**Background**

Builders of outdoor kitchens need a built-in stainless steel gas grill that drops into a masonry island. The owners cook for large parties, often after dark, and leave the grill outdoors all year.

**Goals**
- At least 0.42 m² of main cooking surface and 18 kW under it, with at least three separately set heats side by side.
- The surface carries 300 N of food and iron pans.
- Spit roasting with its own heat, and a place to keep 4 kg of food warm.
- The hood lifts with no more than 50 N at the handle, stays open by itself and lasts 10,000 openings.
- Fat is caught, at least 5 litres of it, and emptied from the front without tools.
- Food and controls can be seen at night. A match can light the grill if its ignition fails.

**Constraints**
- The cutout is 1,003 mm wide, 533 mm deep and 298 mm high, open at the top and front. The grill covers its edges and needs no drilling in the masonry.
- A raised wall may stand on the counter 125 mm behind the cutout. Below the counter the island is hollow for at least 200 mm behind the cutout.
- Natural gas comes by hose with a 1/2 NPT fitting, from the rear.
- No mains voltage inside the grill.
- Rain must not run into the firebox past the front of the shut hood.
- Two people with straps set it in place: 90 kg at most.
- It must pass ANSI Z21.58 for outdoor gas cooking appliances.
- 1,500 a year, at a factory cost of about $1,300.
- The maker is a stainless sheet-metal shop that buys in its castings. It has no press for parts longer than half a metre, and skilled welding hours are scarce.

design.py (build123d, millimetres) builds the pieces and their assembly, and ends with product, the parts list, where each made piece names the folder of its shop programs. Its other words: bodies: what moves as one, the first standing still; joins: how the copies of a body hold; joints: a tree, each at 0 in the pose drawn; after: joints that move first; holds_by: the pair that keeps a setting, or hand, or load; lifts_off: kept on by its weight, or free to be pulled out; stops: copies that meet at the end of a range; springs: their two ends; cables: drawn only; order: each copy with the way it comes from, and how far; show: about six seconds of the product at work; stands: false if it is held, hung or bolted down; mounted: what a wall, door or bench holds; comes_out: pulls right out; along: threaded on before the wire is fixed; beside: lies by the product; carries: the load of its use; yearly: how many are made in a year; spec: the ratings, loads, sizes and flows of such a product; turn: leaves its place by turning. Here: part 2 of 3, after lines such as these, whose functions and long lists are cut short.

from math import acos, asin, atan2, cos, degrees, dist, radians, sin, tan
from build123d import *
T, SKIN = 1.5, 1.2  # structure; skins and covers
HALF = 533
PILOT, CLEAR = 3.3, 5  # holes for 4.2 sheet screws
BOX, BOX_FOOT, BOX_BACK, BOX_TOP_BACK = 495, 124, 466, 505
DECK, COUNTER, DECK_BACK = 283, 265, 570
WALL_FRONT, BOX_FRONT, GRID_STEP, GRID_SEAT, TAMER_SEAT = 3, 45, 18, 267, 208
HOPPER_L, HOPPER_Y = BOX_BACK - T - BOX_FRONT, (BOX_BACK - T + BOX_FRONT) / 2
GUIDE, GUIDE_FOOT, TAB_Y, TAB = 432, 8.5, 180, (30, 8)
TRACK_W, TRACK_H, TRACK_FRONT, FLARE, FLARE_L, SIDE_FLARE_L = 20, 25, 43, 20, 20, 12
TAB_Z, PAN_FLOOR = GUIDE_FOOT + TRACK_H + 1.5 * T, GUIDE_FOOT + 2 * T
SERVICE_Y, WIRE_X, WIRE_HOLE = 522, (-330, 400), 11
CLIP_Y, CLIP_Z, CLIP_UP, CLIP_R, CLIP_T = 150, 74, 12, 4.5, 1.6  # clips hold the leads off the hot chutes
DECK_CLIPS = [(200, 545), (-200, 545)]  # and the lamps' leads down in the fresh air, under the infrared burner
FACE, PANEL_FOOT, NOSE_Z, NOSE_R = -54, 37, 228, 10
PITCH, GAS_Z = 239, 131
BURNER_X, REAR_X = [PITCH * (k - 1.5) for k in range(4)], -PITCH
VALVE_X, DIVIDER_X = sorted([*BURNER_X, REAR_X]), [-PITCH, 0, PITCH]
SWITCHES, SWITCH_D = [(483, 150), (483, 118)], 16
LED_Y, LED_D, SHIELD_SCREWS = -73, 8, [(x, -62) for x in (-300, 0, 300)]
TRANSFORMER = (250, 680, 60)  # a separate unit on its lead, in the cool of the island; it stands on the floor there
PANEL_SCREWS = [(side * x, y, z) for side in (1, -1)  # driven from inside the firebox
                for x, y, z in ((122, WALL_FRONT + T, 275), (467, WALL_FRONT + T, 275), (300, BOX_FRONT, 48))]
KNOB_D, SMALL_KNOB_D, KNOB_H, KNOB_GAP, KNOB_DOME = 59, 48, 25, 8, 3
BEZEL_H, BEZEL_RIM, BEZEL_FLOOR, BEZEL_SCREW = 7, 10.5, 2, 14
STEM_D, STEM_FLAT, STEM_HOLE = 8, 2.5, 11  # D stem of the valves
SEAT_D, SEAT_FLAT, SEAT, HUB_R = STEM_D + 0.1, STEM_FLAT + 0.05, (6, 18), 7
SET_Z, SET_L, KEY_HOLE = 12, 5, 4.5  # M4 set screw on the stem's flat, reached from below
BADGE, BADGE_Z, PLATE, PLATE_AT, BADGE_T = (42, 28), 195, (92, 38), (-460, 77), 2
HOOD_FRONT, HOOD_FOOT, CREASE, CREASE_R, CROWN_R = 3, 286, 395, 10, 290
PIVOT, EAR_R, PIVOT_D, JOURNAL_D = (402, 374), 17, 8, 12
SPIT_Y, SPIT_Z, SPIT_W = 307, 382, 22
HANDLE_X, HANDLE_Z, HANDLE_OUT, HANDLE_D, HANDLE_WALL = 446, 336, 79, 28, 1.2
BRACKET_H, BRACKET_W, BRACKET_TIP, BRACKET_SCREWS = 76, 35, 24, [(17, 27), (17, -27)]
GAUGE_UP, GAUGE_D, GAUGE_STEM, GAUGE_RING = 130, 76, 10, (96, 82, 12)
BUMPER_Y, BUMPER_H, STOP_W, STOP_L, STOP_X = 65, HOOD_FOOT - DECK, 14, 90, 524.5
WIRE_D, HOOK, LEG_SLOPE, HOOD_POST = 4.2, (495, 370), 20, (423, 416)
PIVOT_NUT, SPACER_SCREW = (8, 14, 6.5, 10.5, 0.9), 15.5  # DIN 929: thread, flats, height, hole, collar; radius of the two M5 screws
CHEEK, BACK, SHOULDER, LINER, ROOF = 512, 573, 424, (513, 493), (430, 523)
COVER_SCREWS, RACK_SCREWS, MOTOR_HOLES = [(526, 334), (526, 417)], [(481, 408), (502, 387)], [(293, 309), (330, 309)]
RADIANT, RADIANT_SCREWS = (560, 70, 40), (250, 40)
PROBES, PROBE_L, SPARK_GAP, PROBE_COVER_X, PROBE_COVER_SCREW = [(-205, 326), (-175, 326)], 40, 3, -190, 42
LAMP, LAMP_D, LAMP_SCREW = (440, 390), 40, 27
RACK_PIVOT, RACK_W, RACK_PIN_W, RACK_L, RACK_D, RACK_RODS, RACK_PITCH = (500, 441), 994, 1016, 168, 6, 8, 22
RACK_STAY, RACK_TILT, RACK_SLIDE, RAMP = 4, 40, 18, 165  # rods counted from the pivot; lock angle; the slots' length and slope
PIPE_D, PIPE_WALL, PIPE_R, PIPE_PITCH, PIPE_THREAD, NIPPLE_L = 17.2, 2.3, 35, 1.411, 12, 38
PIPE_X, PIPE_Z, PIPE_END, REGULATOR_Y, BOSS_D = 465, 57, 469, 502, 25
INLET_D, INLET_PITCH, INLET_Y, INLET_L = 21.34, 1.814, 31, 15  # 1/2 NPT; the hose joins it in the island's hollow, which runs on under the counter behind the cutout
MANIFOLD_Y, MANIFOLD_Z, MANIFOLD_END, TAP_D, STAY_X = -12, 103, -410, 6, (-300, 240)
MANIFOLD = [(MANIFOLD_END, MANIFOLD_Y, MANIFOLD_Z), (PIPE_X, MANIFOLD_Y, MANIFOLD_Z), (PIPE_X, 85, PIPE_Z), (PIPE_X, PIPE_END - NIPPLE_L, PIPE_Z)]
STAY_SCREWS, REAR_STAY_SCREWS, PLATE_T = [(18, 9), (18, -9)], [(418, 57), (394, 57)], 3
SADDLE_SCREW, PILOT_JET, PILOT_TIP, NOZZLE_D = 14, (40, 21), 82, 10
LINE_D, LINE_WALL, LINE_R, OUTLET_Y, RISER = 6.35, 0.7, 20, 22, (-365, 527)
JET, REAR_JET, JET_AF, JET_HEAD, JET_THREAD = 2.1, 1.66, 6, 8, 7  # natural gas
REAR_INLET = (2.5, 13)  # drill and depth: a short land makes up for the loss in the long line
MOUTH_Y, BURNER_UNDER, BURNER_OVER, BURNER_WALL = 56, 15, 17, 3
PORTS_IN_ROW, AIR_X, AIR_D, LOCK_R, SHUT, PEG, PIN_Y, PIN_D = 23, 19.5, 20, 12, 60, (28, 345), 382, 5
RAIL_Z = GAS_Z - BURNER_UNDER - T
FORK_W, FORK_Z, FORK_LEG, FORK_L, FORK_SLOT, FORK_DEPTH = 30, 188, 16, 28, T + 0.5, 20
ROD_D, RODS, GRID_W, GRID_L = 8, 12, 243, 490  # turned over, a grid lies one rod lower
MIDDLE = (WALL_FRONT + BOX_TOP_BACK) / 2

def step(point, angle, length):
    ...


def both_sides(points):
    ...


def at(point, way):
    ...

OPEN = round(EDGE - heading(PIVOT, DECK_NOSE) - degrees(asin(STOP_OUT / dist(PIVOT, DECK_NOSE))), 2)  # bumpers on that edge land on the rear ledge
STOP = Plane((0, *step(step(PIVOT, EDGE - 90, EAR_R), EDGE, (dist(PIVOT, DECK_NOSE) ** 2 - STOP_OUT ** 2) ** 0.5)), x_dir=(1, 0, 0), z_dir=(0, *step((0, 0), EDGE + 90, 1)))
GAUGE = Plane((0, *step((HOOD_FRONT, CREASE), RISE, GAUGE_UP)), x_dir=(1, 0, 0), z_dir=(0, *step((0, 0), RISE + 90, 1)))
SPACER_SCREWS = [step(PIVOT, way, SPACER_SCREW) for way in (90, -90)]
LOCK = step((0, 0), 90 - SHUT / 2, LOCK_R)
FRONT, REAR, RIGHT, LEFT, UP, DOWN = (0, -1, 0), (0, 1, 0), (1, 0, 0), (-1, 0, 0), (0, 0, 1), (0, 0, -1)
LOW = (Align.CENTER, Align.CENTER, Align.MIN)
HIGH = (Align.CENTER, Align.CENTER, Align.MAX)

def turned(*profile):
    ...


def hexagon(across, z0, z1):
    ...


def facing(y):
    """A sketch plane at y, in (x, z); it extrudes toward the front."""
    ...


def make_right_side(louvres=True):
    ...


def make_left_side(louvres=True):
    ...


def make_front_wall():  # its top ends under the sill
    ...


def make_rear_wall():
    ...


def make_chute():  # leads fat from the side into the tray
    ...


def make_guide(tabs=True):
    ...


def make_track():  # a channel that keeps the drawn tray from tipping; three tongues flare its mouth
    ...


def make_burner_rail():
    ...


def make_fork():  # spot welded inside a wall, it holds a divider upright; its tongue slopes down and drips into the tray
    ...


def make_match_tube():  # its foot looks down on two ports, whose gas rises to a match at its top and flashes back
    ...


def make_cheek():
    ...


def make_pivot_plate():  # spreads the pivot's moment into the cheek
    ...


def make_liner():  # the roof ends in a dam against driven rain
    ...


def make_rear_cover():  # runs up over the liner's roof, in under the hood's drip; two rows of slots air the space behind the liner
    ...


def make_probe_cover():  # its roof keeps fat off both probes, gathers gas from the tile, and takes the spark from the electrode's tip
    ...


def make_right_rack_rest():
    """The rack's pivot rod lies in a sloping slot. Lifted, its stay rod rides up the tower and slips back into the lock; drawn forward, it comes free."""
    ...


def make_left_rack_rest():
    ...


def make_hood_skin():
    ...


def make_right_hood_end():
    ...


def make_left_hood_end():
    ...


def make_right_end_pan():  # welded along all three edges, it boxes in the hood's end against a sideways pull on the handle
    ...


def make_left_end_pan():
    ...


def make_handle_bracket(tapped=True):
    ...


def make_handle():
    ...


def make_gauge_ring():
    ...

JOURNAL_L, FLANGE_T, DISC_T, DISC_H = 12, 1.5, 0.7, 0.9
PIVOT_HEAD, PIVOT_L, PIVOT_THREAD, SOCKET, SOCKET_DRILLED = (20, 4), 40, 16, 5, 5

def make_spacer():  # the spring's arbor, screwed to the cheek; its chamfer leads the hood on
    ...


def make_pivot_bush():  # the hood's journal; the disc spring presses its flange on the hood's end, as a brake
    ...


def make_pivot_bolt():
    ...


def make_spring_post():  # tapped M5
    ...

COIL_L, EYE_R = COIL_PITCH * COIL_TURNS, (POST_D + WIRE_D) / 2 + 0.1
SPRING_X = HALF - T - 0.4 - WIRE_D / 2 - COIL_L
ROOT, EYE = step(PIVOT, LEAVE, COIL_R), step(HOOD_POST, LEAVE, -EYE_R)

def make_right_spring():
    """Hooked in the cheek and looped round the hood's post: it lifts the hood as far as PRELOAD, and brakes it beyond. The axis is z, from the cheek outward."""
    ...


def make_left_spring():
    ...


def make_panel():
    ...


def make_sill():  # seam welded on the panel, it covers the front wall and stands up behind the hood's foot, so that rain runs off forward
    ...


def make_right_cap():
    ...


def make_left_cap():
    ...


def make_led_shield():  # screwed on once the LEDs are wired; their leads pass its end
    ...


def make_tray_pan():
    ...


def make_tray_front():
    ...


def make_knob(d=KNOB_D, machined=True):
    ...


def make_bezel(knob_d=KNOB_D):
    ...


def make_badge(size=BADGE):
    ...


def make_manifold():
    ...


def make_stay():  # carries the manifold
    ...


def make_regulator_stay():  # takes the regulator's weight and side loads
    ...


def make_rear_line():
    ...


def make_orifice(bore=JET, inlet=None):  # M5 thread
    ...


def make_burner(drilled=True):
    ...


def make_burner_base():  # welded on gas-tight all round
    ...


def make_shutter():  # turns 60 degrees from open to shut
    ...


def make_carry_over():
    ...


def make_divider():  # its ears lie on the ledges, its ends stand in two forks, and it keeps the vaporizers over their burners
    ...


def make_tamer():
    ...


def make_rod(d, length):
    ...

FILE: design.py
# ---------------------------------------------------------------- bought parts

def make_screw(d, length, head_d, head_h, point=False):
    r, top = d / 2, head_d / 2
    tip = [(0.1 * d, -length), (r, 0.8 * d - length)] if point else [(0.8 * r, -length), (r, 0.12 * d - length)]
    with BuildPart() as screw:
        with BuildSketch(Plane.XZ):
            with BuildLine():
                Polyline((0.5 * top, head_h), (0, head_h), (0, -length), *tip, (r, 0), (top, 0), (top, 0.3 * head_h))
                RadiusArc((top, 0.3 * head_h), (0.5 * top, head_h), -head_h)
            make_face()
        revolve(axis=Axis.Z)
        if point:
            with Locations((0, 0, head_h)), PolarLocations(0, 2, angular_range=180):
                Box(d, 0.2 * d, head_h, mode=Mode.SUBTRACT)
        else:
            add(hexagon(0.6 * d, 0.4 * head_h, head_h), mode=Mode.SUBTRACT)
    return screw.part


def make_nut(d, across, height):
    with BuildPart() as nut:
        add(hexagon(across, 0, height))
        Hole(d / 2)
    return nut.part


def make_weld_nut(d, across, height, hole, collar):
    with BuildPart() as nut:
        add(hexagon(across, 0, height - collar))
        Cylinder(hole / 2 - 0.05, collar, align=HIGH)
        Hole(d / 2)
    return nut.part


def make_shutter_screw():  # a spanner reaches its head from above
    with BuildPart() as screw:
        add(hexagon(5.5, 0, 2))
        Cylinder(1.5, 5, align=HIGH)
    return screw.part


def make_set_screw():
    with BuildPart() as screw:
        add(turned((0, -SET_L), (1.5, -SET_L), (2, 0.5 - SET_L), (2, 0), (0, 0)))
        add(hexagon(2, -2.3, 0), mode=Mode.SUBTRACT)
    return screw.part


def make_disc_spring():  # 1.35 high when free; as drawn it presses with about 600 N
    bore, r = PIVOT_D / 2 + 0.1, PIVOT_HEAD[0] / 2
    return turned((r, 0), (r, DISC_T), (bore, DISC_H), (bore, DISC_H - DISC_T))


def make_clip(bore):
    with BuildPart() as clip:
        with BuildSketch(Plane.XZ):
            with Locations((0, -5)):
                Rectangle(CLIP_T, CLIP_UP + 5, align=Align.MIN)
            with Locations((CLIP_R, CLIP_UP)):
                Circle(CLIP_R)
                Circle(bore / 2, mode=Mode.SUBTRACT)
        extrude(amount=5, both=True)
        with Locations(Plane.YZ):
            Hole(CLEAR / 2)
    return clip.part


def make_grommet():
    bore, r, lip = STEM_D / 2 + 0.2, STEM_HOLE / 2, STEM_HOLE / 2 + 2
    return turned((bore, -SKIN - 1.5), (lip, -SKIN - 1.5), (lip, -SKIN), (r, -SKIN), (r, 0), (lip, 0), (lip, 1.5), (bore, 1.5))


def make_wire_bush():
    r = WIRE_HOLE / 2 - 0.25
    return turned((3.5, -8), (r, -8), (r, 0), (7.5, 0), (7.5, 3), (3.5, 3))


def make_bumper():
    return turned((0, -BUMPER_H), (4, -BUMPER_H), (4.5, 0), (2, 0), (2, T), (2.5, T), (1.5, 4), (0, 4))


def make_pin():
    return turned((0, -14), (PIN_D / 2, -14), (PIN_D / 2, 0), (4, 0), (4, 2), (0, 2))


DROP, PLUG_D, PUSH = GAS_Z - MANIFOLD_Z, 12, 3
PLUG_PORT, PLUG_GROOVE = 3, 0.5  # the port's width; the metering groove's greatest depth
NOZZLE_END = MOUTH_Y + BURNER_WALL + 1


def make_valve(rear=False):
    """Origin on the stem, above the manifold."""
    with BuildPart() as valve:
        Box(24, 44, 24)
        with Locations((0, 0, -DROP + 1)):
            Box(20, 40, DROP - 12, align=LOW)
        with Locations(at((0, -22, 0), (0, -1, 0))):
            Cylinder(7, 12, align=LOW)
        with Locations((12, 0, PILOT_JET[1] - 13)):  # piezo igniter
            Box(PILOT_JET[0] - 6, 30, 19, align=(Align.MIN, Align.CENTER, Align.MIN))
        with Locations(at((0, 0, -DROP), (1, 0, 0))):
            Cylinder(PIPE_D / 2 + 1.2, 20, mode=Mode.SUBTRACT)
        with Locations((0, 0, -DROP + 7)):
            Cylinder(TAP_D / 2 - 0.1, 6, align=LOW)
        out = OUTLET_Y - MANIFOLD_Y
        if rear:
            with Locations((0, 22, 0)):
                Box(16, out - 14, 16, align=(Align.CENTER, Align.MIN, Align.CENTER))
            add(Pos(0, out) * hexagon(13, -26, -8))
            add(Pos(0, out) * turned((0, 2), (2, 2), (2, -16), (LINE_D / 2, -16), (LINE_D / 2, -26), (0, -26)), mode=Mode.SUBTRACT)
        else:
            out = NOZZLE_END - MANIFOLD_Y
            with Locations(Plane.XZ):
                add(turned((0, 0), (NOZZLE_D / 2, 0), (NOZZLE_D / 2, 3 - out), (JET_AF / 2, -out), (0, -out)))  # its cone leads the burner on
                with Locations(PILOT_JET):
                    Cylinder(3, PILOT_TIP - MANIFOLD_Y, align=HIGH)
            with Locations(facing(out)):
                Cylinder(2.5, JET_THREAD + 2, align=LOW, mode=Mode.SUBTRACT)
        with Locations(Plane.XZ):
            Cylinder(2, out, align=HIGH, mode=Mode.SUBTRACT)
            with Locations((0, 0, -PUSH / 2)):
                Cylinder(PLUG_D / 2 + 0.02, 20 + PUSH, mode=Mode.SUBTRACT)
            Cylinder(STEM_D / 2 + 0.02, 40, align=LOW, mode=Mode.SUBTRACT)
        Cylinder(2, DROP, align=HIGH, mode=Mode.SUBTRACT)
        with Locations((0, 0, -DROP)), GridLocations(0, 2 * SADDLE_SCREW, 1, 2):
            Cylinder(2, 13, align=LOW, mode=Mode.SUBTRACT)
    return valve.part


def make_stem():
    """The plug's port meets the inlet at 90 degrees (high), pushed in or not; a groove that runs out from it meters the gas down to a third at 210 (low)."""
    length = MANIFOLD_Y - FACE + KNOB_GAP + SEAT[1]
    with BuildPart() as stem:
        Cylinder(PLUG_D / 2, 20)
        Cylinder(STEM_D / 2, length, align=LOW)
        with Locations((0, -STEM_FLAT - 2, length)):
            Box(STEM_D, 4, 14, align=HIGH, mode=Mode.SUBTRACT)
        with Locations((0, 0, 2)):
            Cylinder(2, 12, align=HIGH, mode=Mode.SUBTRACT)
        with BuildSketch(Plane.XY.offset(PUSH / 2)):
            Polygon((0, -PLUG_PORT / 2), (-8, -PLUG_PORT / 2), (-8, 8), (5, 8), align=None)
            with Locations(step((0, 0), -45, PLUG_GROOVE)):
                Circle(PLUG_D / 2, mode=Mode.SUBTRACT)
            Rectangle(PLUG_D, PLUG_PORT, align=(Align.MAX, Align.CENTER))
        extrude(amount=(PLUG_PORT + PUSH) / 2, both=True, mode=Mode.SUBTRACT)
    return stem.part


def make_saddle_seal():
    with BuildPart() as seal:
        with BuildSketch(Plane.YZ):
            Circle(PIPE_D / 2 + 1.35)
            Circle(PIPE_D / 2 - 0.15, mode=Mode.SUBTRACT)
        extrude(amount=9, both=True)
        split(bisect_by=Plane.XY.offset(3))
        Hole(TAP_D / 2 - 0.1)
    return seal.part


def make_saddle_strap():
    with BuildPart() as strap:
        with Locations((0, 0, -1)):
            Box(16, 40, 11, align=HIGH)
        Cylinder(PIPE_D / 2, 16, rotation=(0, 90, 0), mode=Mode.SUBTRACT)
        with GridLocations(0, 2 * SADDLE_SCREW, 1, 2):
            Hole(2.25)
    return strap.part


def make_pipe_cap():
    r, bore = PIPE_D / 2, PIPE_D / 2 - PIPE_WALL
    return turned((r, 0), (r, 12), (r - 3, 15), (0, 15), (0, 12), (bore - 2, 12), (bore, 10), (bore, 0))


def make_nipple():
    r, bore = PIPE_D / 2, PIPE_D / 2 - PIPE_WALL
    return turned((bore, 0), (r, 0), (r, NIPPLE_L), (bore, NIPPLE_L))


def make_regulator():
    """Origin on the pipe's axis, under the tower. The inlet is at the back."""
    mouth = REGULATOR_Y - PIPE_END + PIPE_THREAD - 2
    with BuildPart() as regulator:
        with Locations((0, -8, 1)):
            Box(26, 42, 26)
        with BuildSketch(Plane.XY.offset(12)):
            RectangleRounded(66, 62, 10)
        extrude(amount=7)
        add(turned((0, 19), (28, 19), (24, 24), (13, 25), (12, 40), (0, 40)))
        add(hexagon(19, 40, 47))
        with Locations((0, 0, 14.5)), GridLocations(50, 46, 2, 2):
            Cylinder(3.5, 13)
        with Locations(Plane.XZ):
            add(turned((0, -INLET_Y), (14, -INLET_Y), (14, -13), (BOSS_D / 2, -13), (BOSS_D / 2, mouth - 5), (11, mouth - 5), (11, mouth), (0, mouth)))
            add(turned((0, mouth), (PIPE_D / 2, mouth), (PIPE_D / 2, mouth - PIPE_THREAD), (6, mouth - PIPE_THREAD), (6, INLET_L - INLET_Y), (INLET_D / 2, INLET_L - INLET_Y),
                       (INLET_D / 2, -INLET_Y), (0, -INLET_Y)), mode=Mode.SUBTRACT)
    return regulator.part


VENTURI_END = RISER[0] + 10


def make_radiant_case():
    """Origin on the back of the liner."""
    length, height, depth = RADIANT
    with BuildPart() as case:
        with Locations(Plane.XZ):
            Box(length, height, depth, align=HIGH)
            Box(length, height + 22, T, align=HIGH)
        venturi = at((VENTURI_END, RISER[1] - LINER[0], 0), (1, 0, 0))
        with Locations(venturi):
            Cylinder(11, -VENTURI_END - length / 2, align=LOW)
            add(turned((0, 0), (5, 0), (5, 6), (10, 6), (10, 100), (0, 100)), mode=Mode.SUBTRACT)
        with Locations((VENTURI_END + 22, RISER[1] - LINER[0], 0)):
            Hole(6)
        with Locations(Plane.XZ):
            Box(length - 2, height - 2, depth - 1, align=HIGH, mode=Mode.SUBTRACT)
            with GridLocations(2 * RADIANT_SCREWS[0], 2 * RADIANT_SCREWS[1], 2, 2):
                Hole(PILOT / 2)
    return case.part


def make_radiant_tile():
    with BuildPart() as tile:
        with BuildSketch(Plane.XZ):
            Rectangle(RADIANT[0] - 2, RADIANT[1] - 2)
            with GridLocations(18, 16, 30, 3):  # a few of its many ports
                RegularPolygon(1.5, 4, mode=Mode.SUBTRACT)
        extrude(amount=-8)
    return tile.part


def make_elbow():
    with BuildPart() as elbow:
        with Locations((1.5, 0, 0)):
            Box(17, 14, 14)
        add(hexagon(13, -24, -7))
        with Locations(Plane.YZ):
            Cylinder(5, 17, align=LOW)
            add(turned((0, 0), (2, 0), (2, 9), (2.5, 9), (2.5, 17), (0, 17)), mode=Mode.SUBTRACT)
        add(turned((0, 2), (2, 2), (2, -14), (LINE_D / 2, -14), (LINE_D / 2, -24), (0, -24)), mode=Mode.SUBTRACT)
    return elbow.part


def make_probe(tip_d):
    with BuildPart() as probe:
        add(turned((0, -20), (1.5, -20), (1.5, -12), (3, -12), (3, 0), (5, 0), (5, 3), (2.5, 3), (2.5, 9), (0, 9)))
        with Locations(at((0, 0, 6), (0, 1, 0))):
            Cylinder(tip_d / 2, PROBE_L, align=LOW)
    return probe.part


def make_lamp_housing():
    r = LAMP_D / 2
    with BuildPart() as lamp:
        with BuildSketch():
            RectangleRounded(2 * LAMP_SCREW + 14, 50, 8)
            with GridLocations(2 * LAMP_SCREW, 0, 2, 1):
                Circle(CLEAR / 2, mode=Mode.SUBTRACT)
        extrude(amount=1)
        Cylinder(r, 36, align=HIGH)
        add(turned((0, 1), (r - 1, 1), (r - 1, -30), (0, -30)), mode=Mode.SUBTRACT)
        with Locations((0, 0, -36)), GridLocations(8, 0, 2, 1):
            Box(1, 3, 5, align=HIGH)
    return lamp.part


def make_bulb():
    return turned((0, -30), (3, -30), (3, -24), (4.5, -21), (4.5, -11), (1, -7), (0, -7))

def make_lens():
    r = LAMP_D / 2
    return turned((0, -1), (r - 1, -1), (r - 1, 1), (r, 1), (r - 1, 4), (0, 4))


def make_led():
    r = LED_D / 2 - 0.1
    with BuildPart() as led:
        add(turned((0, -14), (r, -14), (r, -SKIN - 2), (r + 0.5, -SKIN), (r, -SKIN), (r, 0), (r + 1, 0), (r + 1, 1), (2.5, 1), (1.5, 2.5), (0, 3)))
        with Locations((0, 0, -14)), GridLocations(4, 0, 2, 1):
            Box(0.8, 2, 5, align=HIGH)
    return led.part


def make_switch():
    r = SWITCH_D / 2
    with BuildPart() as switch:
        add(turned((0, -24), (r - 1, -24), (r - 1, -12), (r, -12), (r, 0), (r + 1.5, 0), (r + 1, 2), (5.6, 2), (5.6, -6), (0, -6)))
        with Locations((0, 0, -24)), GridLocations(8, 0, 2, 1):
            Box(0.8, 3, 6, align=HIGH)
    return switch.part


def make_button():
    return turned((0, -4), (5.5, -4), (5.5, 2.5), (0, 3))


def make_transformer():
    with BuildPart() as box:
        Box(90, 46, 60)
        fillet(box.edges(), 4)
        with Locations((0, 0, -TRANSFORMER[2])):  # its foot keeps the case clear of water
            Box(120, 80, 3, align=LOW)
            with GridLocations(68, 26, 2, 2):
                Cylinder(5, 35, align=LOW)
        with Locations((0, 0, 30)):
            Box(20, 10, 10, align=HIGH, mode=Mode.SUBTRACT)
    return box.part

def make_plug():  # pulled before the grill is lifted out
    with BuildPart() as plug:
        Box(20, 10, 10, align=HIGH)
        Box(24, 14, 15, align=LOW)
        with GridLocations(10, 0, 2, 1):
            Cylinder(2.5, 20, align=LOW)
    return plug.part


def make_gauge():
    r, stem = GAUGE_D / 2, GAUGE_STEM / 2
    return turned((0, -60), (2, -60), (2, -14), (stem, -14), (stem, 0), (r, 0), (r, 11), (r - 1, 12), (r - 3.5, 12), (r - 3.5, 6), (0, 6))


def make_dial():
    return turned((1, 6), (GAUGE_D / 2 - 3.5, 6), (GAUGE_D / 2 - 3.5, 7), (1, 7))


def make_needle():
    with BuildPart() as needle:
        with BuildSketch(Plane.XY.offset(8)):
            Polygon((-12, -3), (22, -0.6), (22, 0.6), (-12, 3), align=None)
            Circle(3)
        extrude(amount=0.5)
        with Locations((0, 0, 6)):
            Cylinder(0.95, 2, align=LOW)
    return needle.part


def make_gauge_glass():
    return turned((0, 10), (GAUGE_D / 2 - 3.5, 10), (GAUGE_D / 2 - 3.5, 11.5), (0, 11.5))


if __name__ == "__main__":
    SIDES = (1, -1)
    HERE = Location()
    liner_face = LINER[0] - T

    def upright(x, y, z):
        return Pos(x, y, z) * Rot(90, 0, 0)

    def on_sides(x, places, way=1):
        return [at((side * x, *place), (side * way, 0, 0)) for side in SIDES for place in places]

    sheet_screw, m5_screw, m4_screw = make_screw(4.2, 9.5, 8, 3.5, True), make_screw(5, 8, 9.5, 2.75), make_screw(4, 20, 7.6, 2.2)
    chute, guide, cheek, stay, bracket, spacer, bolt = make_chute(), make_guide(), make_cheek(), make_stay(), make_handle_bracket(), make_spacer(), make_pivot_bolt()
    valve, stem, seal, strap, orifice = make_valve(), make_stem(), make_saddle_seal(), make_saddle_strap(), make_orifice()
    burner, base, shutter, carry_over, divider, tamer = make_burner(), make_burner_base(), make_shutter(), make_carry_over(), make_divider(), make_tamer()
    knob, bezel, badge = make_knob(), make_bezel(), make_badge()
    grid_rod, grid_bar, rack_rod, rack_bar = make_rod(ROD_D, GRID_L), make_rod(ROD_D, GRID_W), make_rod(RACK_D, RACK_W), make_rod(RACK_D, RACK_L)
    rack = [at((0, *step(RACK_PIVOT, 180, k * RACK_PITCH)), RIGHT) for k in range(RACK_RODS)]
    grid_x = [(GRID_W + 1) * (k - 1.5) for k in range(4)]
    lamps = [upright(x, liner_face, z) for x, z in both_sides([LAMP])]
    switches = [upright(x, FACE, z) for x, z in SWITCHES]
    gauge = GAUGE.offset(2).location
    clips = [Pos(0, HOPPER_Y) * Rot(0, 0, turn) * Pos(GUIDE, y, CLIP_Z) for turn in (0, 180) for y in (CLIP_Y, -CLIP_Y)]
    clips += [Plane((x, y, DECK), x_dir=UP, z_dir=REAR).location for x, y in DECK_CLIPS]
    line_clips = [place * Pos(CLIP_T, 0) * Rot(180, 0, 0) for place in clips[2:4]]
    assembly = Compound(children=[
        HERE * make_rear_wall(),  # Rear wall-1
        HERE * make_front_wall(),  # Front wall-1
        HERE * make_right_side(),  # Right side-1
        HERE * make_left_side(),  # Left side-1
        *[Pos(0, HOPPER_Y) * Rot(0, 0, turn) * chute for turn in (0, 180)],  # Chute
        *[Pos(0, HOPPER_Y) * Rot(0, 0, turn) * guide for turn in (0, 180)],  # Tray guide
        *[Pos(side * (GUIDE - T), 0, GUIDE_FOOT + T + TRACK_H / 2) * Rot(0, 90 - 90 * side, 0) * make_track() for side in SIDES],  # Tray track
        HERE * make_burner_rail(),  # Burner rail-1
        *[Pos(x, y, FORK_Z) * Rot(0, 0, turn) * make_fork() for y, turn in ((BOX_FRONT, 0), (BOX_BACK - T, 180)) for x in DIVIDER_X],  # Divider fork
        HERE * make_match_tube(),  # Match tube-1
        *[Pos(side * (CHEEK - T / 2), 0) * cheek for side in SIDES],  # Cheek
        *[place * make_pivot_plate() for place in on_sides(CHEEK - T, [PIVOT], -1)],  # Pivot plate
        *[place * make_weld_nut(*PIVOT_NUT) for place in on_sides(CHEEK - T - PLATE_T, [PIVOT], -1)],  # Weld nut
        HERE * make_liner(),  # Liner-1
        HERE * make_rear_cover(),  # Rear cover-1
        *[place * sheet_screw for place in on_sides(CHEEK, COVER_SCREWS)],  # Cover screw
        HERE * make_right_rack_rest(),  # Right rack rest-1
        HERE * make_left_rack_rest(),  # Left rack rest-1
        *[place * sheet_screw for place in on_sides(CHEEK, RACK_SCREWS)],  # Rest screw
        Pos(0, LINER[0], SPIT_Z) * make_radiant_case(),  # Infrared burner-1
        Pos(0, LINER[0], SPIT_Z) * make_radiant_tile(),  # Infrared tile-1
        *[upright(i * RADIANT_SCREWS[0], liner_face, SPIT_Z + k * RADIANT_SCREWS[1]) * sheet_screw for i in SIDES for k in SIDES],  # Infrared screw
        Pos(*RISER, SPIT_Z) * make_elbow(),  # Orifice elbow-1
        at((RISER[0] + 17, RISER[1], SPIT_Z), RIGHT) * make_orifice(REAR_JET, REAR_INLET),  # Rear orifice-1
        upright(PROBES[0][0], liner_face, PROBES[0][1]) * make_probe(2),  # Electrode-1
        upright(PROBES[1][0], liner_face, PROBES[1][1]) * make_probe(3),  # Thermocouple-1
        *[at((x, LINER[0], z), REAR) * make_nut(6, 10, 3) for x, z in PROBES],  # Probe nut
        Pos(PROBE_COVER_X, liner_face, PROBES[0][1]) * make_probe_cover(),  # Probe cover-1
        *[upright(PROBE_COVER_X + side * PROBE_COVER_SCREW, liner_face - SKIN, PROBES[0][1]) * sheet_screw for side in SIDES],  # Probe screw
        *[place * make_lamp_housing() for place in lamps],  # Lamp housing
        *[place * make_bulb() for place in lamps],  # Lamp bulb
        *[place * make_lens() for place in lamps],  # Lamp lens
        *[place * Pos(side * LAMP_SCREW, 0, 1) * sheet_screw for place in lamps for side in SIDES],  # Lamp screw
        *[Pos(x, y, DECK) * make_wire_bush() for x, y in [*[(x, SERVICE_Y) for x in WIRE_X], RISER]],  # Wire bush
        *[place * make_clip(7) for place in clips],  # Cable clip
        *[place * make_clip(LINE_D) for place in line_clips],  # Line clip
        *[place * at((CLIP_T, 0, 0), RIGHT) * sheet_screw for place in clips[:2] + line_clips + clips[4:]],  # Clip screw
        HERE * make_manifold(),  # Manifold-1
        *[Pos(x, MANIFOLD_Y, MANIFOLD_Z) * stay for x in STAY_X],  # Manifold stay
        *[at((x + dx, BOX_FRONT, MANIFOLD_Z + dz), REAR) * sheet_screw for x in STAY_X for dx, dz in STAY_SCREWS],  # Stay screw
        at(MANIFOLD[0], LEFT) * make_pipe_cap(),  # Pipe cap-1
        at(MANIFOLD[-1], REAR) * make_nipple(),  # Inlet nipple-1
        Pos(PIPE_X, REGULATOR_Y, PIPE_Z) * make_regulator(),  # Regulator-1
        HERE * make_regulator_stay(),  # Regulator stay-1
        *[at((x, BOX_BACK + PLATE_T, z), REAR) * sheet_screw for x, z in REAR_STAY_SCREWS],  # Regulator screw
        *[Pos(x, MANIFOLD_Y, GAS_Z) * valve for x in BURNER_X],  # Valve
        *[upright(x, MANIFOLD_Y, GAS_Z) * stem for x in BURNER_X],  # Valve stem
        Pos(REAR_X, MANIFOLD_Y, GAS_Z) * make_valve(rear=True),  # Safety valve-1
        upright(REAR_X, MANIFOLD_Y, GAS_Z) * stem,  # Safety valve stem-1
        *[Pos(x, MANIFOLD_Y, MANIFOLD_Z) * seal for x in VALVE_X],  # Saddle seal
        *[Pos(x, MANIFOLD_Y, MANIFOLD_Z) * strap for x in VALVE_X],  # Saddle strap
        *[at((x, MANIFOLD_Y + side * SADDLE_SCREW, MANIFOLD_Z - 12), DOWN) * m4_screw for x in VALVE_X for side in SIDES],  # Saddle screw
        *[at((x, NOZZLE_END, GAS_Z), REAR) * orifice for x in BURNER_X],  # Orifice
        HERE * make_rear_line(),  # Rear gas line-1
        HERE * make_panel(),  # Control panel-1
        HERE * make_sill(),  # Sill-1
        HERE * make_right_cap(),  # Right cap-1
        HERE * make_left_cap(),  # Left cap-1
        HERE * make_led_shield(),  # LED shield-1
        *[at((x, y, NOSE_Z), DOWN) * sheet_screw for x, y in SHIELD_SCREWS],  # Shield screw
        *[at(screw, REAR) * sheet_screw for screw in PANEL_SCREWS],  # Panel screw
        *[upright(x, FACE, GAS_Z) * make_grommet() for x in VALVE_X],  # Stem grommet
        *[upright(x, FACE, GAS_Z) * bezel for x in BURNER_X],  # Bezel
        upright(REAR_X, FACE, GAS_Z) * make_bezel(SMALL_KNOB_D),  # Small bezel-1
        *[upright(x + side * BEZEL_SCREW, FACE - BEZEL_FLOOR, GAS_Z) * sheet_screw for x in VALVE_X for side in SIDES],  # Bezel screw
        *[upright(x, FACE - KNOB_GAP, GAS_Z) * knob for x in BURNER_X],  # Knob
        upright(REAR_X, FACE - KNOB_GAP, GAS_Z) * make_knob(SMALL_KNOB_D),  # Small knob-1
        *[at((x, FACE - KNOB_GAP - SET_Z, GAS_Z - STEM_FLAT - SET_L), DOWN) * make_set_screw() for x in [*BURNER_X, REAR_X]],  # Set screw
        *[upright(x, FACE, BADGE_Z) * badge for x in VALVE_X],  # Badge
        upright(PLATE_AT[0], FACE, PLATE_AT[1]) * make_badge(PLATE),  # Name plate-1
        *[place * make_switch() for place in switches],  # Switch
        *[place * make_button() for place in switches],  # Switch button
        *[at((x, FACE + SKIN, z), REAR) * make_nut(SWITCH_D, 19, 3) for x, z in SWITCHES],  # Switch nut
        *[Pos(x, LED_Y, NOSE_Z) * Rot(180, 0, 0) * make_led() for x in VALVE_X],  # LED
        Pos(TRANSFORMER) * make_transformer(),  # Transformer-1
        Pos(TRANSFORMER) * Pos(0, 0, 30) * make_plug(),  # Harness plug-1
        *[Pos(x, MOUTH_Y, GAS_Z) * burner for x in BURNER_X],  # Burner
        *[Pos(x, MOUTH_Y, RAIL_Z) * base for x in BURNER_X],  # Burner base
        *[upright(x, MOUTH_Y, GAS_Z) * shutter for x in BURNER_X],  # Air shutter
        *[upright(x + LOCK[0], MOUTH_Y - SKIN, GAS_Z + LOCK[1]) * make_shutter_screw() for x in BURNER_X],  # Shutter screw
        *[Pos(x, MOUTH_Y + PIN_Y, RAIL_Z + T) * make_pin() for x in BURNER_X],  # Burner pin
        *[Pos(x, MOUTH_Y + PEG[1], GAS_Z + BURNER_OVER) * carry_over for x in DIVIDER_X],  # Carry-over
        *[Pos(x, HOPPER_Y) * divider for x in DIVIDER_X],  # Divider
        *[Pos(x, MIDDLE, TAMER_SEAT) * tamer for x in BURNER_X],  # Vaporizer
        *[at((x, MIDDLE + side * (GRID_L / 2 - 5), GRID_SEAT + ROD_D / 2), RIGHT) * grid_bar for x in grid_x for side in SIDES],  # Grid bar
        *[at((x + GRID_W / RODS * (k + 0.5 - RODS / 2), MIDDLE, GRID_SEAT + 1.5 * ROD_D), REAR) * grid_rod for x in grid_x for k in range(RODS)],  # Grid rod
        *[at((x, RACK_PIVOT[0] + 8 - RACK_L / 2, RACK_PIVOT[1] - RACK_D), REAR) * rack_bar for x in (RACK_W / 2 - 7, 0, 7 - RACK_W / 2)],  # Rack bar
        *[place * rack_rod for k, place in enumerate(rack) if k not in (0, RACK_STAY)],  # Rack rod
        *[rack[k] * make_rod(RACK_D, RACK_PIN_W) for k in (0, RACK_STAY)],  # Rack pivot rod
        HERE * make_tray_pan(),  # Tray pan-1
        HERE * make_tray_front(),  # Tray front-1
        HERE * make_hood_skin(),  # Hood skin-1
        HERE * make_right_hood_end(),  # Right hood end-1
        HERE * make_left_hood_end(),  # Left hood end-1
        HERE * make_right_end_pan(),  # Right end pan-1
        HERE * make_left_end_pan(),  # Left end pan-1
        Pos(0, HOOD_FRONT - HANDLE_OUT, HANDLE_Z) * make_handle(),  # Handle-1
        *[Pos(side * HANDLE_X, HOOD_FRONT, HANDLE_Z) * Rot(0, 90 - 90 * side, 0) * bracket for side in SIDES],  # Handle bracket
        *[at((x, HOOD_FRONT + SKIN, z), REAR) * m5_screw for x, z in both_sides([(HANDLE_X + x, HANDLE_Z + z) for x, z in BRACKET_SCREWS])],  # Handle screw
        GAUGE.location * make_gauge_ring(),  # Thermometer bezel-1
        gauge * make_gauge(),  # Thermometer-1
        gauge * make_dial(),  # Thermometer dial-1
        gauge * Rot(0, 0, 225) * make_needle(),  # Thermometer needle-1
        gauge * make_gauge_glass(),  # Thermometer glass-1
        GAUGE.offset(-SKIN - 5).location * make_nut(GAUGE_STEM, 16, 5),  # Thermometer nut-1
        *[Pos(x, y, HOOD_FOOT) * make_bumper() for x, y in both_sides([(STOP_X, BUMPER_Y)])],  # Bumper
        *[STOP.location * Pos(side * STOP_X, 0) * make_bumper() for side in SIDES],  # Bumper
        *[place * spacer for place in on_sides(CHEEK, [PIVOT])],  # Pivot spacer
        *[place * make_screw(5, 12, 9.5, 2.75) for place in on_sides(CHEEK - T - PLATE_T, SPACER_SCREWS, -1)],  # Spacer screw
        *[place * make_pivot_bush() for place in on_sides(HALF, [PIVOT])],  # Pivot bush
        *[place * make_disc_spring() for place in on_sides(HALF + FLANGE_T, [PIVOT])],  # Disc spring
        *[place * bolt for place in on_sides(HALF + FLANGE_T + DISC_H, [PIVOT])],  # Pivot bolt
        *[place * make_nut(PIVOT_D, 13, 4) for place in on_sides(CHEEK - T - PLATE_T - PIVOT_NUT[2] + PIVOT_NUT[4], [PIVOT], -1)],  # Lock nut
        *[place * make_spring_post() for place in on_sides(HALF - T, [HOOD_POST], -1)],  # Spring post
        *[place * m5_screw for place in on_sides(HALF, [HOOD_POST])],  # Post screw
        Plane.YZ.offset(SPRING_X).location * make_right_spring(),  # Right spring-1
        Plane.YZ.offset(-SPRING_X).location * make_left_spring(),  # Left spring-1
    ])


def copies(name, count, first=1):
    return [f"{name}-{k}" for k in range(first, first + count)]


def made(folder, material="stainless steel 304", finish="stainless steel", **more):
    return {"folder": folder, "material": material, "finish": finish, **more}


def bought(name, material="stainless steel 304", finish="stainless steel", **more):
    return {"bought": name, "material": material, "finish": finish, **more}


def thread(male, d, pitch, start, end):
    return {"male": male, "d": d, "pitch": pitch, "from": start, "to": end}


def put(names, way, travel):
    return {"put": names.split(", ") if isinstance(names, str) else names, "from": way, "travel": travel}

def lead(*points, finish="black rubber", d=2):
    through = []
    for a, b in zip(map(Vector, points), map(Vector, points[1:])):
        way, ease = (b - a).normalized(), min(12, (b - a).length / 3)
        through += [["frame", list(a + way * ease * bool(through)), list(way)], ["frame", list(b - way * ease), list(way)]]
    return {"d": d, "finish": finish, "through": [*through, ["frame", list(b), list(way)]]}


MAIN_VALVE, SAFETY_VALVE = "push-and-turn gas valve with piezo jet igniter, 8 mm D stem", "flame-failure gas valve with piezo igniter, 8 mm D stem"
INFRARED, GRILL_LAMP, THERMOMETER = "ceramic infrared gas burner 3.2 kW", "halogen grill lamp G4 12 V 10 W", "bimetal hood thermometer 76 mm, 50 to 400 C"
SUPPLY = "sealed outdoor safety transformer 120 V to 12 V 30 W, fused, on a 30 mm foot, with mains cord and 12 V plug"
PUSH_SWITCH, SHEET_SCREW = "latching push switch 16 mm, 12 V 3 A", bought("TAPPING 4.2x9.5")
SADDLE_THREADS = [thread(False, 4, 0.7, (0, y, 1 - DROP), (0, y, 13 - DROP)) for y in (SADDLE_SCREW, -SADDLE_SCREW)]
PROBE_THREAD, JET_THREADS = [thread(True, 6, 1, (0, 0, 0), (0, 0, -12))], [thread(True, 5, 0.8, (0, 0, 0), (0, 0, -JET_THREAD))]

REGULATOR_MOUTH = PIPE_END - PIPE_THREAD + 2 - REGULATOR_Y
KNOBS = [(f"knob {k + 1}", x, f"Knob-{k + 1}", f"Valve stem-{k + 1}", f"Valve-{k + 1}") for k, x in enumerate(BURNER_X)]
KNOBS += [("rear knob", REAR_X, "Small knob-1", "Safety valve stem-1", "Safety valve-1")]
RACK_WAY, RACK_ROD_COPIES = (0, *step((0, 0), RAMP, 1)), copies("Rack rod", RACK_RODS - 2) + copies("Rack pivot rod", 2)
OUTWARD = [(1, RIGHT, LEFT, "Right"), (2, LEFT, RIGHT, "Left")]


def to_front(lane):
    """A lead's way from behind the firebox, under the right chute, into the control panel."""
    x = GUIDE + CLIP_R + 2 * (lane - 1)
    return [(400, 478 + 3 * lane, 95), (x, 478, CLIP_Z + CLIP_UP), (x, 25, CLIP_Z + CLIP_UP), (440 + 3 * lane, 22, 125)]


def to_lamps(lane):
    x = WIRE_X[1] - 1.5 + 3 * lane
    return [(x, SERVICE_Y, 200), (x, SERVICE_Y, DECK - 15), (x, SERVICE_Y, DECK + 15), (x + 20, 560, 350)]


def to_probe(lane):
    x, clip = WIRE_X[0] - 1.5 + 3 * lane, -GUIDE - CLIP_R + 1 - 2 * lane
    over = GAS_Z + PILOT_JET[1] + 12 + 4 * lane  # both leads pass over the left valve's pilot tube
    return [(REAR_X - 12, MANIFOLD_Y + 10 - 8 * lane, GAS_Z), (REAR_X - 40, 25, over), (-420, 25, over), (clip, 25, CLIP_Z + CLIP_UP), (clip, 478, CLIP_Z + CLIP_UP),
            (-400, 495, 100 + 4 * lane), (x, SERVICE_Y, 200), (x, SERVICE_Y, DECK - 15), (x, SERVICE_Y, DECK + 15), (PROBES[lane][0] - 25, 545, 315), (PROBES[lane][0], LINER[0] - T + 20, PROBES[lane][1])]


def across_deck(lane):
    y, z = DECK_CLIPS[0][1] + CLIP_UP - 1 + 2 * lane, DECK + CLIP_R
    return [(LAMP[0] + 4 - 8 * lane, 564, 370), (370, y, z), (-370, y, z), (4 - 8 * lane - LAMP[0], 564, 370)]


FEED, RETURN = [(TRANSFORMER[0] + dx, TRANSFORMER[1], TRANSFORMER[2] + 50) for dx in (5, -5)]
POLES = [[(x + dx, FACE + 30, z) for dx in (4, -4)] for x, z in SWITCHES]
LAMP_PINS = [[(x + dx, LINER[0] - T + 41, z) for dx in (4, -4)] for x, z in both_sides([LAMP])]
LED_PINS = [[(x + dx, LED_Y, NOSE_Z + 19) for dx in (2, -2)] for x in VALVE_X]
LAMP_WIRE = "white glass braid"  # oven wire for the hot lamps: nickel-clad copper in mica and glass braid, for 450 C
WIRING = [  # the other leads are silicone wire in glass braid; the transformer's own mains cord is left off
    lead(FEED, (270, 640, 140), *to_front(0), (480, -5, 160), POLES[0][0], finish="red plastic"),
    lead(POLES[0][0], (495, -12, 134), POLES[1][0], finish="red plastic"),
    lead(POLES[0][1], (465, -5, 150), *to_front(1)[::-1], *to_lamps(0), LAMP_PINS[0][0], finish=LAMP_WIRE),
    lead(RETURN, (260, 650, 155), *to_lamps(1), LAMP_PINS[0][1], finish=LAMP_WIRE),
    *[lead(LAMP_PINS[0][k], *across_deck(k), LAMP_PINS[1][k], finish=LAMP_WIRE) for k in (0, 1)],
    lead(POLES[1][1], (465, -18, 140), (450, -46, 195), (440, -49, 215), (430, -52, 240), LED_PINS[-1][0], finish="red plastic"),
    lead(RETURN, (260, 635, 145), *to_front(2), (445, -10, 160), (440, -46, 195), (430, -49, 215), (415, -52, 245), LED_PINS[-1][1]),
    *[lead(a[k], ((a[k][0] + b[k][0]) / 2, LED_Y + 8 * k, NOSE_Z + 26), b[k]) for a, b in zip(LED_PINS, LED_PINS[1:]) for k in (0, 1)],
    lead(*to_probe(0), finish="white plastic"),
    lead(*to_probe(1), finish="copper")]

product = {
    "name": "Built-in gas grill, 42 in",
    "yearly": 1500,
    "pieces": {
        **{name: made(name.lower().replace(" ", "_").replace("-", "_")) for name in (
            "Rear wall", "Front wall", "Right side", "Left side", "Chute", "Tray guide", "Burner rail", "Match tube", "Cheek", "Liner", "Rear cover", "Right rack rest", "Left rack rest",
            "Probe cover", "Rear gas line", "Control panel", "Right cap", "Left cap", "LED shield", "Burner", "Burner base", "Air shutter", "Carry-over", "Divider", "Vaporizer",
            "Grid bar", "Grid rod", "Rack bar", "Rack rod", "Tray pan", "Tray front", "Hood skin", "Right hood end", "Left hood end", "Handle", "Handle bracket",
            "Right end pan", "Left end pan", "Pivot plate", "Regulator stay", "Tray track", "Rack pivot rod", "Divider fork", "Sill")},
        "Manifold": made("manifold", "mild steel S235", "dark grey paint"),
        "Manifold stay": made("manifold_stay", "mild steel S235", "dark grey paint"),
        "Orifice": made("orifice", "brass C360", "brass", threads=JET_THREADS),
        "Rear orifice": made("rear_orifice", "brass C360", "brass", threads=JET_THREADS),
        **{name: made(name.lower().replace(" ", "_"), "zinc", "chrome") for name in ("Knob", "Small knob", "Bezel", "Small bezel")},
        "Badge": made("badge", "aluminium 5052-H32", "aluminium"),  # badges and name plate are clear lacquered
        "Name plate": made("name_plate", "aluminium 5052-H32", "aluminium"),
        "Thermometer bezel": made("thermometer_bezel", "aluminium 6061-T6", "dark grey paint"),
        "Pivot spacer": made("pivot_spacer", "phosphor bronze", "bronze"),
        "Pivot bush": made("pivot_bush", "phosphor bronze", "bronze"),
        "Pivot bolt": made("pivot_bolt", "stainless steel 303"),
        "Spring post": made("spring_post", "stainless steel 303"),
        "Right spring": made("right_spring", "stainless spring steel 17-7 PH"),
        "Left spring": made("left_spring", "stainless spring steel 17-7 PH"),
        **{f"{name} screw": SHEET_SCREW for name in ("Cover", "Rest", "Infrared", "Probe", "Lamp", "Stay", "Panel", "Bezel", "Clip", "Regulator", "Shield")},
        # Handle, post, spacer, saddle and set screws go in with heat-proof thread locker, and pipe threads with compound; neither is listed
        "Handle screw": bought("ISO7380 M5x8"), "Post screw": bought("ISO7380 M5x8"), "Saddle screw": bought("ISO7380 M4x20"), "Shutter screw": bought("ISO4017 M3x5"),
        "Spacer screw": bought("ISO7380 M5x12"), "Set screw": bought("ISO4026 M4x5"), "Lock nut": bought("ISO4035 M8"), "Probe nut": bought("ISO4035 M6"), "Thermometer nut": bought("ISO4035 M10x1"),
        "Weld nut": bought("weld nut DIN 929 M8", threads=[thread(False, PIVOT_D, 1.25, (0, 0, -PIVOT_NUT[4]), (0, 0, PIVOT_NUT[2] - PIVOT_NUT[4]))]),
        "Disc spring": bought("disc spring DIN 2093 20 x 8.2 x 0.7, 1.4568, for 300 C", "stainless spring steel 17-7 PH"),
        "Cable clip": bought("P-clip 7 mm, stainless, silicone lined"), "Line clip": bought("P-clip 1/4 in, stainless, silicone lined"),
        "Burner pin": bought("clevis pin 5 x 14"),
        "Bumper": bought("push-in silicone bumper 9 x 3", "silicone", "grey rubber"),
        "Wire bush": bought("steatite lead-through bush 7 x 10.5", "ceramic", "white paint"),
        "Stem grommet": bought("silicone grommet 8.4 x 11", "silicone", "black rubber"),
        "Regulator": bought("convertible gas regulator 1/2 NPT, 4 or 11 in water column, with 3/8 bush", "aluminium A380", "aluminium", grams=220,
                            threads=[thread(False, INLET_D, INLET_PITCH, (0, INLET_Y, 0), (0, INLET_Y - INLET_L, 0)),
                                     thread(False, PIPE_D, PIPE_PITCH, (0, REGULATOR_MOUTH, 0), (0, REGULATOR_MOUTH + PIPE_THREAD, 0))]),
        "Pipe cap": bought("butt-weld cap for 3/8 pipe", "mild steel S235", "dark grey paint"),
        "Inlet nipple": bought("weld nipple 3/8 NPT x 38, taper thread on one end", "mild steel S235", "dark grey paint",
                               threads=[thread(True, PIPE_D, PIPE_PITCH, (0, 0, NIPPLE_L), (0, 0, NIPPLE_L - PIPE_THREAD))]),
        "Valve": bought(MAIN_VALVE, "brass CW617N", "brass", grams=180, threads=[*SADDLE_THREADS, thread(False, 5, 0.8, (0, NOZZLE_END - MANIFOLD_Y, 0), (0, NOZZLE_END - MANIFOLD_Y - JET_THREAD - 2, 0))]),
        "Valve stem": bought(MAIN_VALVE, "brass CW617N", "brass"),
        "Safety valve": bought(SAFETY_VALVE, "brass CW617N", "brass", grams=200, threads=SADDLE_THREADS),
        "Safety valve stem": bought(SAFETY_VALVE, "brass CW617N", "brass"),
        "Saddle seal": bought("valve saddle gasket for 3/8 pipe", "rubber FKM", "black rubber"),
        "Saddle strap": bought("valve saddle clamp for 3/8 pipe", "aluminium A380", "aluminium"),
        "Orifice elbow": bought("orifice elbow M10x1, with 1/4 in compression nut and olive", "brass CW617N", "brass",
                                threads=[thread(True, 10, 1, (10, 0, 0), (17, 0, 0)), thread(False, 5, 0.8, (17, 0, 0), (9, 0, 0))]),
        "Infrared burner": bought(INFRARED, threads=[thread(False, 10, 1, (VENTURI_END, RISER[1] - LINER[0], 0), (VENTURI_END + 6, RISER[1] - LINER[0], 0))]),
        "Infrared tile": bought(INFRARED, "ceramic", "#d9c9a8 paint", grams=300),
        "Electrode": bought("spark electrode M6 with 48 in lead", "ceramic", "white paint", threads=PROBE_THREAD),
        "Thermocouple": bought("gas thermocouple M6, 48 in, with 5 mm coaxial plug", threads=PROBE_THREAD),
        "Lamp housing": bought(GRILL_LAMP), "Lamp bulb": bought(GRILL_LAMP, "glass", "clear"), "Lamp lens": bought(GRILL_LAMP, "glass", "clear"),
        "LED": bought("snap-in blue LED 8 mm, 12 V AC or DC, 0.25 W", "PC", "#3060ff plastic"),
        "Switch": bought(PUSH_SWITCH, threads=[thread(True, SWITCH_D, 1, (0, 0, 0), (0, 0, -12))]), "Switch button": bought(PUSH_SWITCH),
        "Switch nut": bought("panel nut M16x1", threads=[thread(False, SWITCH_D, 1, (0, 0, 0), (0, 0, 3))]),
        "Transformer": bought(SUPPLY, "PC", "black plastic", grams=650), "Harness plug": bought(SUPPLY, "PC", "black plastic"),
        "Thermometer": bought(THERMOMETER, grams=90, threads=[thread(True, GAUGE_STEM, 1, (0, 0, 0), (0, 0, -14))]),
        "Thermometer dial": bought(THERMOMETER, "aluminium 5052-H32", "white paint"),
        "Thermometer needle": bought(THERMOMETER, "aluminium 5052-H32", "black paint"),
        "Thermometer glass": bought(THERMOMETER, "glass", "clear")},
    "bodies": {
        "frame": ["Rear wall-1"],
        "hood": ["Hood skin-1", "Right hood end-1", "Left hood end-1", "Right end pan-1", "Left end pan-1", "Handle-1", *copies("Handle bracket", 2), *copies("Handle screw", 4), *copies("Bumper", 4), *copies("Spring post", 2),
                 *copies("Post screw", 2), "Thermometer bezel-1", "Thermometer-1", "Thermometer dial-1", "Thermometer glass-1", "Thermometer nut-1"],
        "needle": ["Thermometer needle-1"],
        "rack": copies("Rack bar", 3) + RACK_ROD_COPIES,
        "tray": ["Tray pan-1", "Tray front-1"],
        **{name: [knob, stem, screw] for (name, _, knob, stem, _), screw in zip(KNOBS, copies("Set screw", 5))},
        **{f"shutter {k}": [f"Air shutter-{k}"] for k in range(1, 5)},
        "lamp button": ["Switch button-1"], "LED button": ["Switch button-2"]},
    "joins": [  # seams by TIG; laps, nuts and crossing rods by resistance welds
        *[[piece, other, "weld"] for k, _, _, hand in OUTWARD for piece, others in (
            (f"{hand} side-1", ["Front wall-1", "Rear wall-1", f"Chute-{k}", f"Cheek-{k}"]), (f"Tray guide-{k}", ["Front wall-1", "Rear wall-1", f"Tray track-{k}"]), (f"Chute-{k}", ["Front wall-1", "Rear wall-1"]),
            (f"Cheek-{k}", ["Liner-1", f"Pivot plate-{k}"]), (f"Weld nut-{k}", [f"Pivot plate-{k}"]), (f"Handle bracket-{k}", ["Handle-1"]),
            (f"{hand} cap-1", ["Control panel-1"]), (f"{hand} hood end-1", ["Hood skin-1"]), (f"{hand} end pan-1", [f"{hand} hood end-1", "Hood skin-1"]), (f"Manifold stay-{k}", ["Manifold-1"])) for other in others],
        ["Burner rail-1", "Rear wall-1", "weld"], ["Liner-1", "Rear wall-1", "weld"], ["Match tube-1", "Right side-1", "weld"], ["Tray front-1", "Tray pan-1", "weld"],
        *[[fork, wall, "weld"] for wall, first in (("Front wall-1", 1), ("Rear wall-1", 4)) for fork in copies("Divider fork", 3, first)], ["Sill-1", "Control panel-1", "weld"],
        ["Pipe cap-1", "Manifold-1", "weld"], ["Inlet nipple-1", "Manifold-1", "weld"],
        *[[f"Burner base-{k}", f"Burner-{k}", "weld"] for k in range(1, 5)],
        *[[rod, bar, "weld"] for k in range(4) for rod in copies("Grid rod", RODS, RODS * k + 1) for bar in copies("Grid bar", 2, 2 * k + 1)],
        *[[rod, bar, "weld"] for rod in RACK_ROD_COPIES for bar in copies("Rack bar", 3)],
        *[[f"Grid bar-{2 * k + n}", wall, "rests"] for k in range(4) for n, wall in ((1, "Rear wall-1"), (2, "Front wall-1"))],
        *[[piece, wall, "rests"] for piece in copies("Vaporizer", 4) + copies("Divider", 3) for wall in ("Front wall-1", "Rear wall-1")],
        *[[f"Carry-over-{k}", f"Burner-{k + n}", "rests"] for k in (1, 2, 3) for n in (0, 1)],
        *[[f"Burner pin-{k}", f"Burner base-{k}", "rests"] for k in range(1, 5)],
        *[[bush, "Rear wall-1", "rests"] for bush in copies("Wire bush", 3)],
        *[[clip, "Rear gas line-1", "clamp"] for clip in copies("Line clip", 2)],
        *[[badge, "Control panel-1", "glue"] for badge in [*copies("Badge", 5), "Name plate-1"]],
        *[[led, "Control panel-1", "snap"] for led in copies("LED", 5)],
        ["Rear gas line-1", "Safety valve-1", "crimp"], ["Rear gas line-1", "Orifice elbow-1", "crimp"]],  # nuts squeeze olives on the tube
    "joints": [
        {"name": "hood", "type": "hinge", "on": "frame", "moves": "hood", "at": (0, *PIVOT), "axis": LEFT, "range": [0, OPEN], "holds_by": "hand"},  # springs and brake hold it from 56 degrees up; below, a hand lowers it
        {"name": "needle", "type": "hinge", "on": "hood", "moves": "needle", "at": GAUGE.origin, "axis": -GAUGE.z_dir, "range": [0, 270], "holds_by": "load"},
        {"name": "rack", "type": "turn-slide", "on": "frame", "moves": "rack", "at": (0, *RACK_PIVOT), "axis": RACK_WAY, "about": LEFT,
         "range": {"slide": [0, RACK_SLIDE], "turn": [0, RACK_TILT]}, "after": {"rack.slide": RACK_SLIDE}, "lifts_off": True, "holds_by": ["Rack pivot rod-2", "Right rack rest-1"]},
        {"name": "tray", "type": "slide", "on": "frame", "moves": "tray", "at": (0, MIDDLE, PAN_FLOOR), "axis": FRONT, "range": [0, 530], "comes_out": True},
        *[{"name": name, "type": "turn-slide", "on": "frame", "moves": name, "at": (x, FACE, GAS_Z), "axis": FRONT, "range": {"slide": [-PUSH, 0], "turn": [0, 210]}, "holds_by": [stem, valve]} for name, x, _, stem, valve in KNOBS],
        *[{"name": f"shutter {k}", "type": "hinge", "on": "frame", "moves": f"shutter {k}", "at": (x, MOUTH_Y, GAS_Z), "axis": REAR, "range": [0, SHUT],
           "holds_by": [f"Shutter screw-{k}", f"Air shutter-{k}"]} for k, x in enumerate(BURNER_X, 1)],
        *[{"name": name, "type": "slide", "on": "frame", "moves": name, "at": (x, FACE, z), "axis": REAR, "range": [0, 2]} for name, (x, z) in zip(("lamp button", "LED button"), SWITCHES)]],
    "stops": [
        {"joint": "hood", "at": 0, "between": ["Bumper-1", "Right side-1"]},
        {"joint": "hood", "at": OPEN, "between": ["Bumper-3", "Rear wall-1"]},
        *[{"joint": "rack.slide", "at": end, "between": ["Rack pivot rod-1", "Right rack rest-1"]} for end in (0, RACK_SLIDE)],
        *[{"joint": "rack.turn", "at": end, "between": ["Rack pivot rod-2", "Right rack rest-1"]} for end in (0, RACK_TILT)],
        *[{"joint": f"shutter {k}", "at": end, "between": [f"Air shutter-{k}", f"Shutter screw-{k}"]} for k in range(1, 5) for end in (0, SHUT)],
        {"joint": "tray", "at": 0, "between": ["Tray pan-1", "Rear wall-1"]}],
    "springs": [{"copy": f"{hand} spring-1", "from": ["frame", (way[0] * (SPRING_X - 4.5), *HOOK)],
                 "to": ["hood", (way[0] * (SPRING_X + COIL_L), *EYE)]} for _, way, _, hand in OUTWARD],
    "cables": WIRING,
    "order": [
        {"put": ["Rear wall-1"]}, put("Right side-1", RIGHT, 60), put("Left side-1", LEFT, 60), put("Front wall-1", FRONT, 60),
        put(copies("Chute", 2), UP, 220),
        *[s for k, _, inward, _ in OUTWARD for s in (
            {"group": f"guide {k}", "steps": [{"put": [f"Tray guide-{k}"]}, put(f"Tray track-{k}", inward, 30)]}, put(f"@guide {k}", DOWN, 110))],
        put("Burner rail-1", UP, 220), put(copies("Divider fork", 6), UP, 150), put("Match tube-1", UP, 150),
        put(copies("Cheek", 2), UP, 30), put("Liner-1", UP, 260), *[put(f"{name}-{k}", inward, 30) for k, _, inward, _ in OUTWARD for name in ("Pivot plate", "Weld nut")],
        *[s for k, outward, inward, _ in OUTWARD for s in (put(f"Pivot spacer-{k}", outward, 30), put(copies("Spacer screw", 2, 2 * k - 1), inward, 20))],
        {"group": "infrared", "steps": [{"put": ["Orifice elbow-1"]}, put("Rear orifice-1", RIGHT, 20), put("Infrared burner-1, Infrared tile-1", RIGHT, 40)]},
        put("@infrared", REAR, 80), put(copies("Infrared screw", 4), FRONT, 20),
        put("Electrode-1, Thermocouple-1", FRONT, 30), put(copies("Probe nut", 2), REAR, 30), put("Probe cover-1", FRONT, 30), put(copies("Probe screw", 2), FRONT, 20),
        *[put(f"Lamp housing-{k}, Lamp bulb-{k}, Lamp lens-{k}", FRONT, 60) for k in (1, 2)], put(copies("Lamp screw", 4), FRONT, 20), put(copies("Wire bush", 3), UP, 20),
        *[s for k, outward, inward, hand in OUTWARD for s in (
            put(f"{hand} rack rest-1", inward, 30), put(copies("Rest screw", 2, 2 * k - 1), outward, 20))],
        put(copies("Cable clip", 2), RIGHT, 20), put(copies("Clip screw", 2), RIGHT, 20), put(copies("Cable clip", 2, 3), LEFT, 20), *[put(copies(name, 2, 5), UP, 20) for name in ("Cable clip", "Clip screw")],
        {"group": "manifold", "steps": [
            {"put": ["Manifold-1"]}, put("Manifold stay-2", LEFT, 700), put("Manifold stay-1", LEFT, 160), put("Pipe cap-1", LEFT, 20), put("Inlet nipple-1", REAR, 20), put(copies("Saddle seal", 5), UP, 20),
            *[put([valve, stem], UP, 30) for _, _, _, stem, valve in KNOBS], put(copies("Saddle strap", 5), DOWN, 20), put(copies("Saddle screw", 10), DOWN, 30), put(copies("Orifice", 4), REAR, 20)]},
        put("@manifold", FRONT, 500), put(copies("Stay screw", 4), REAR, 20),
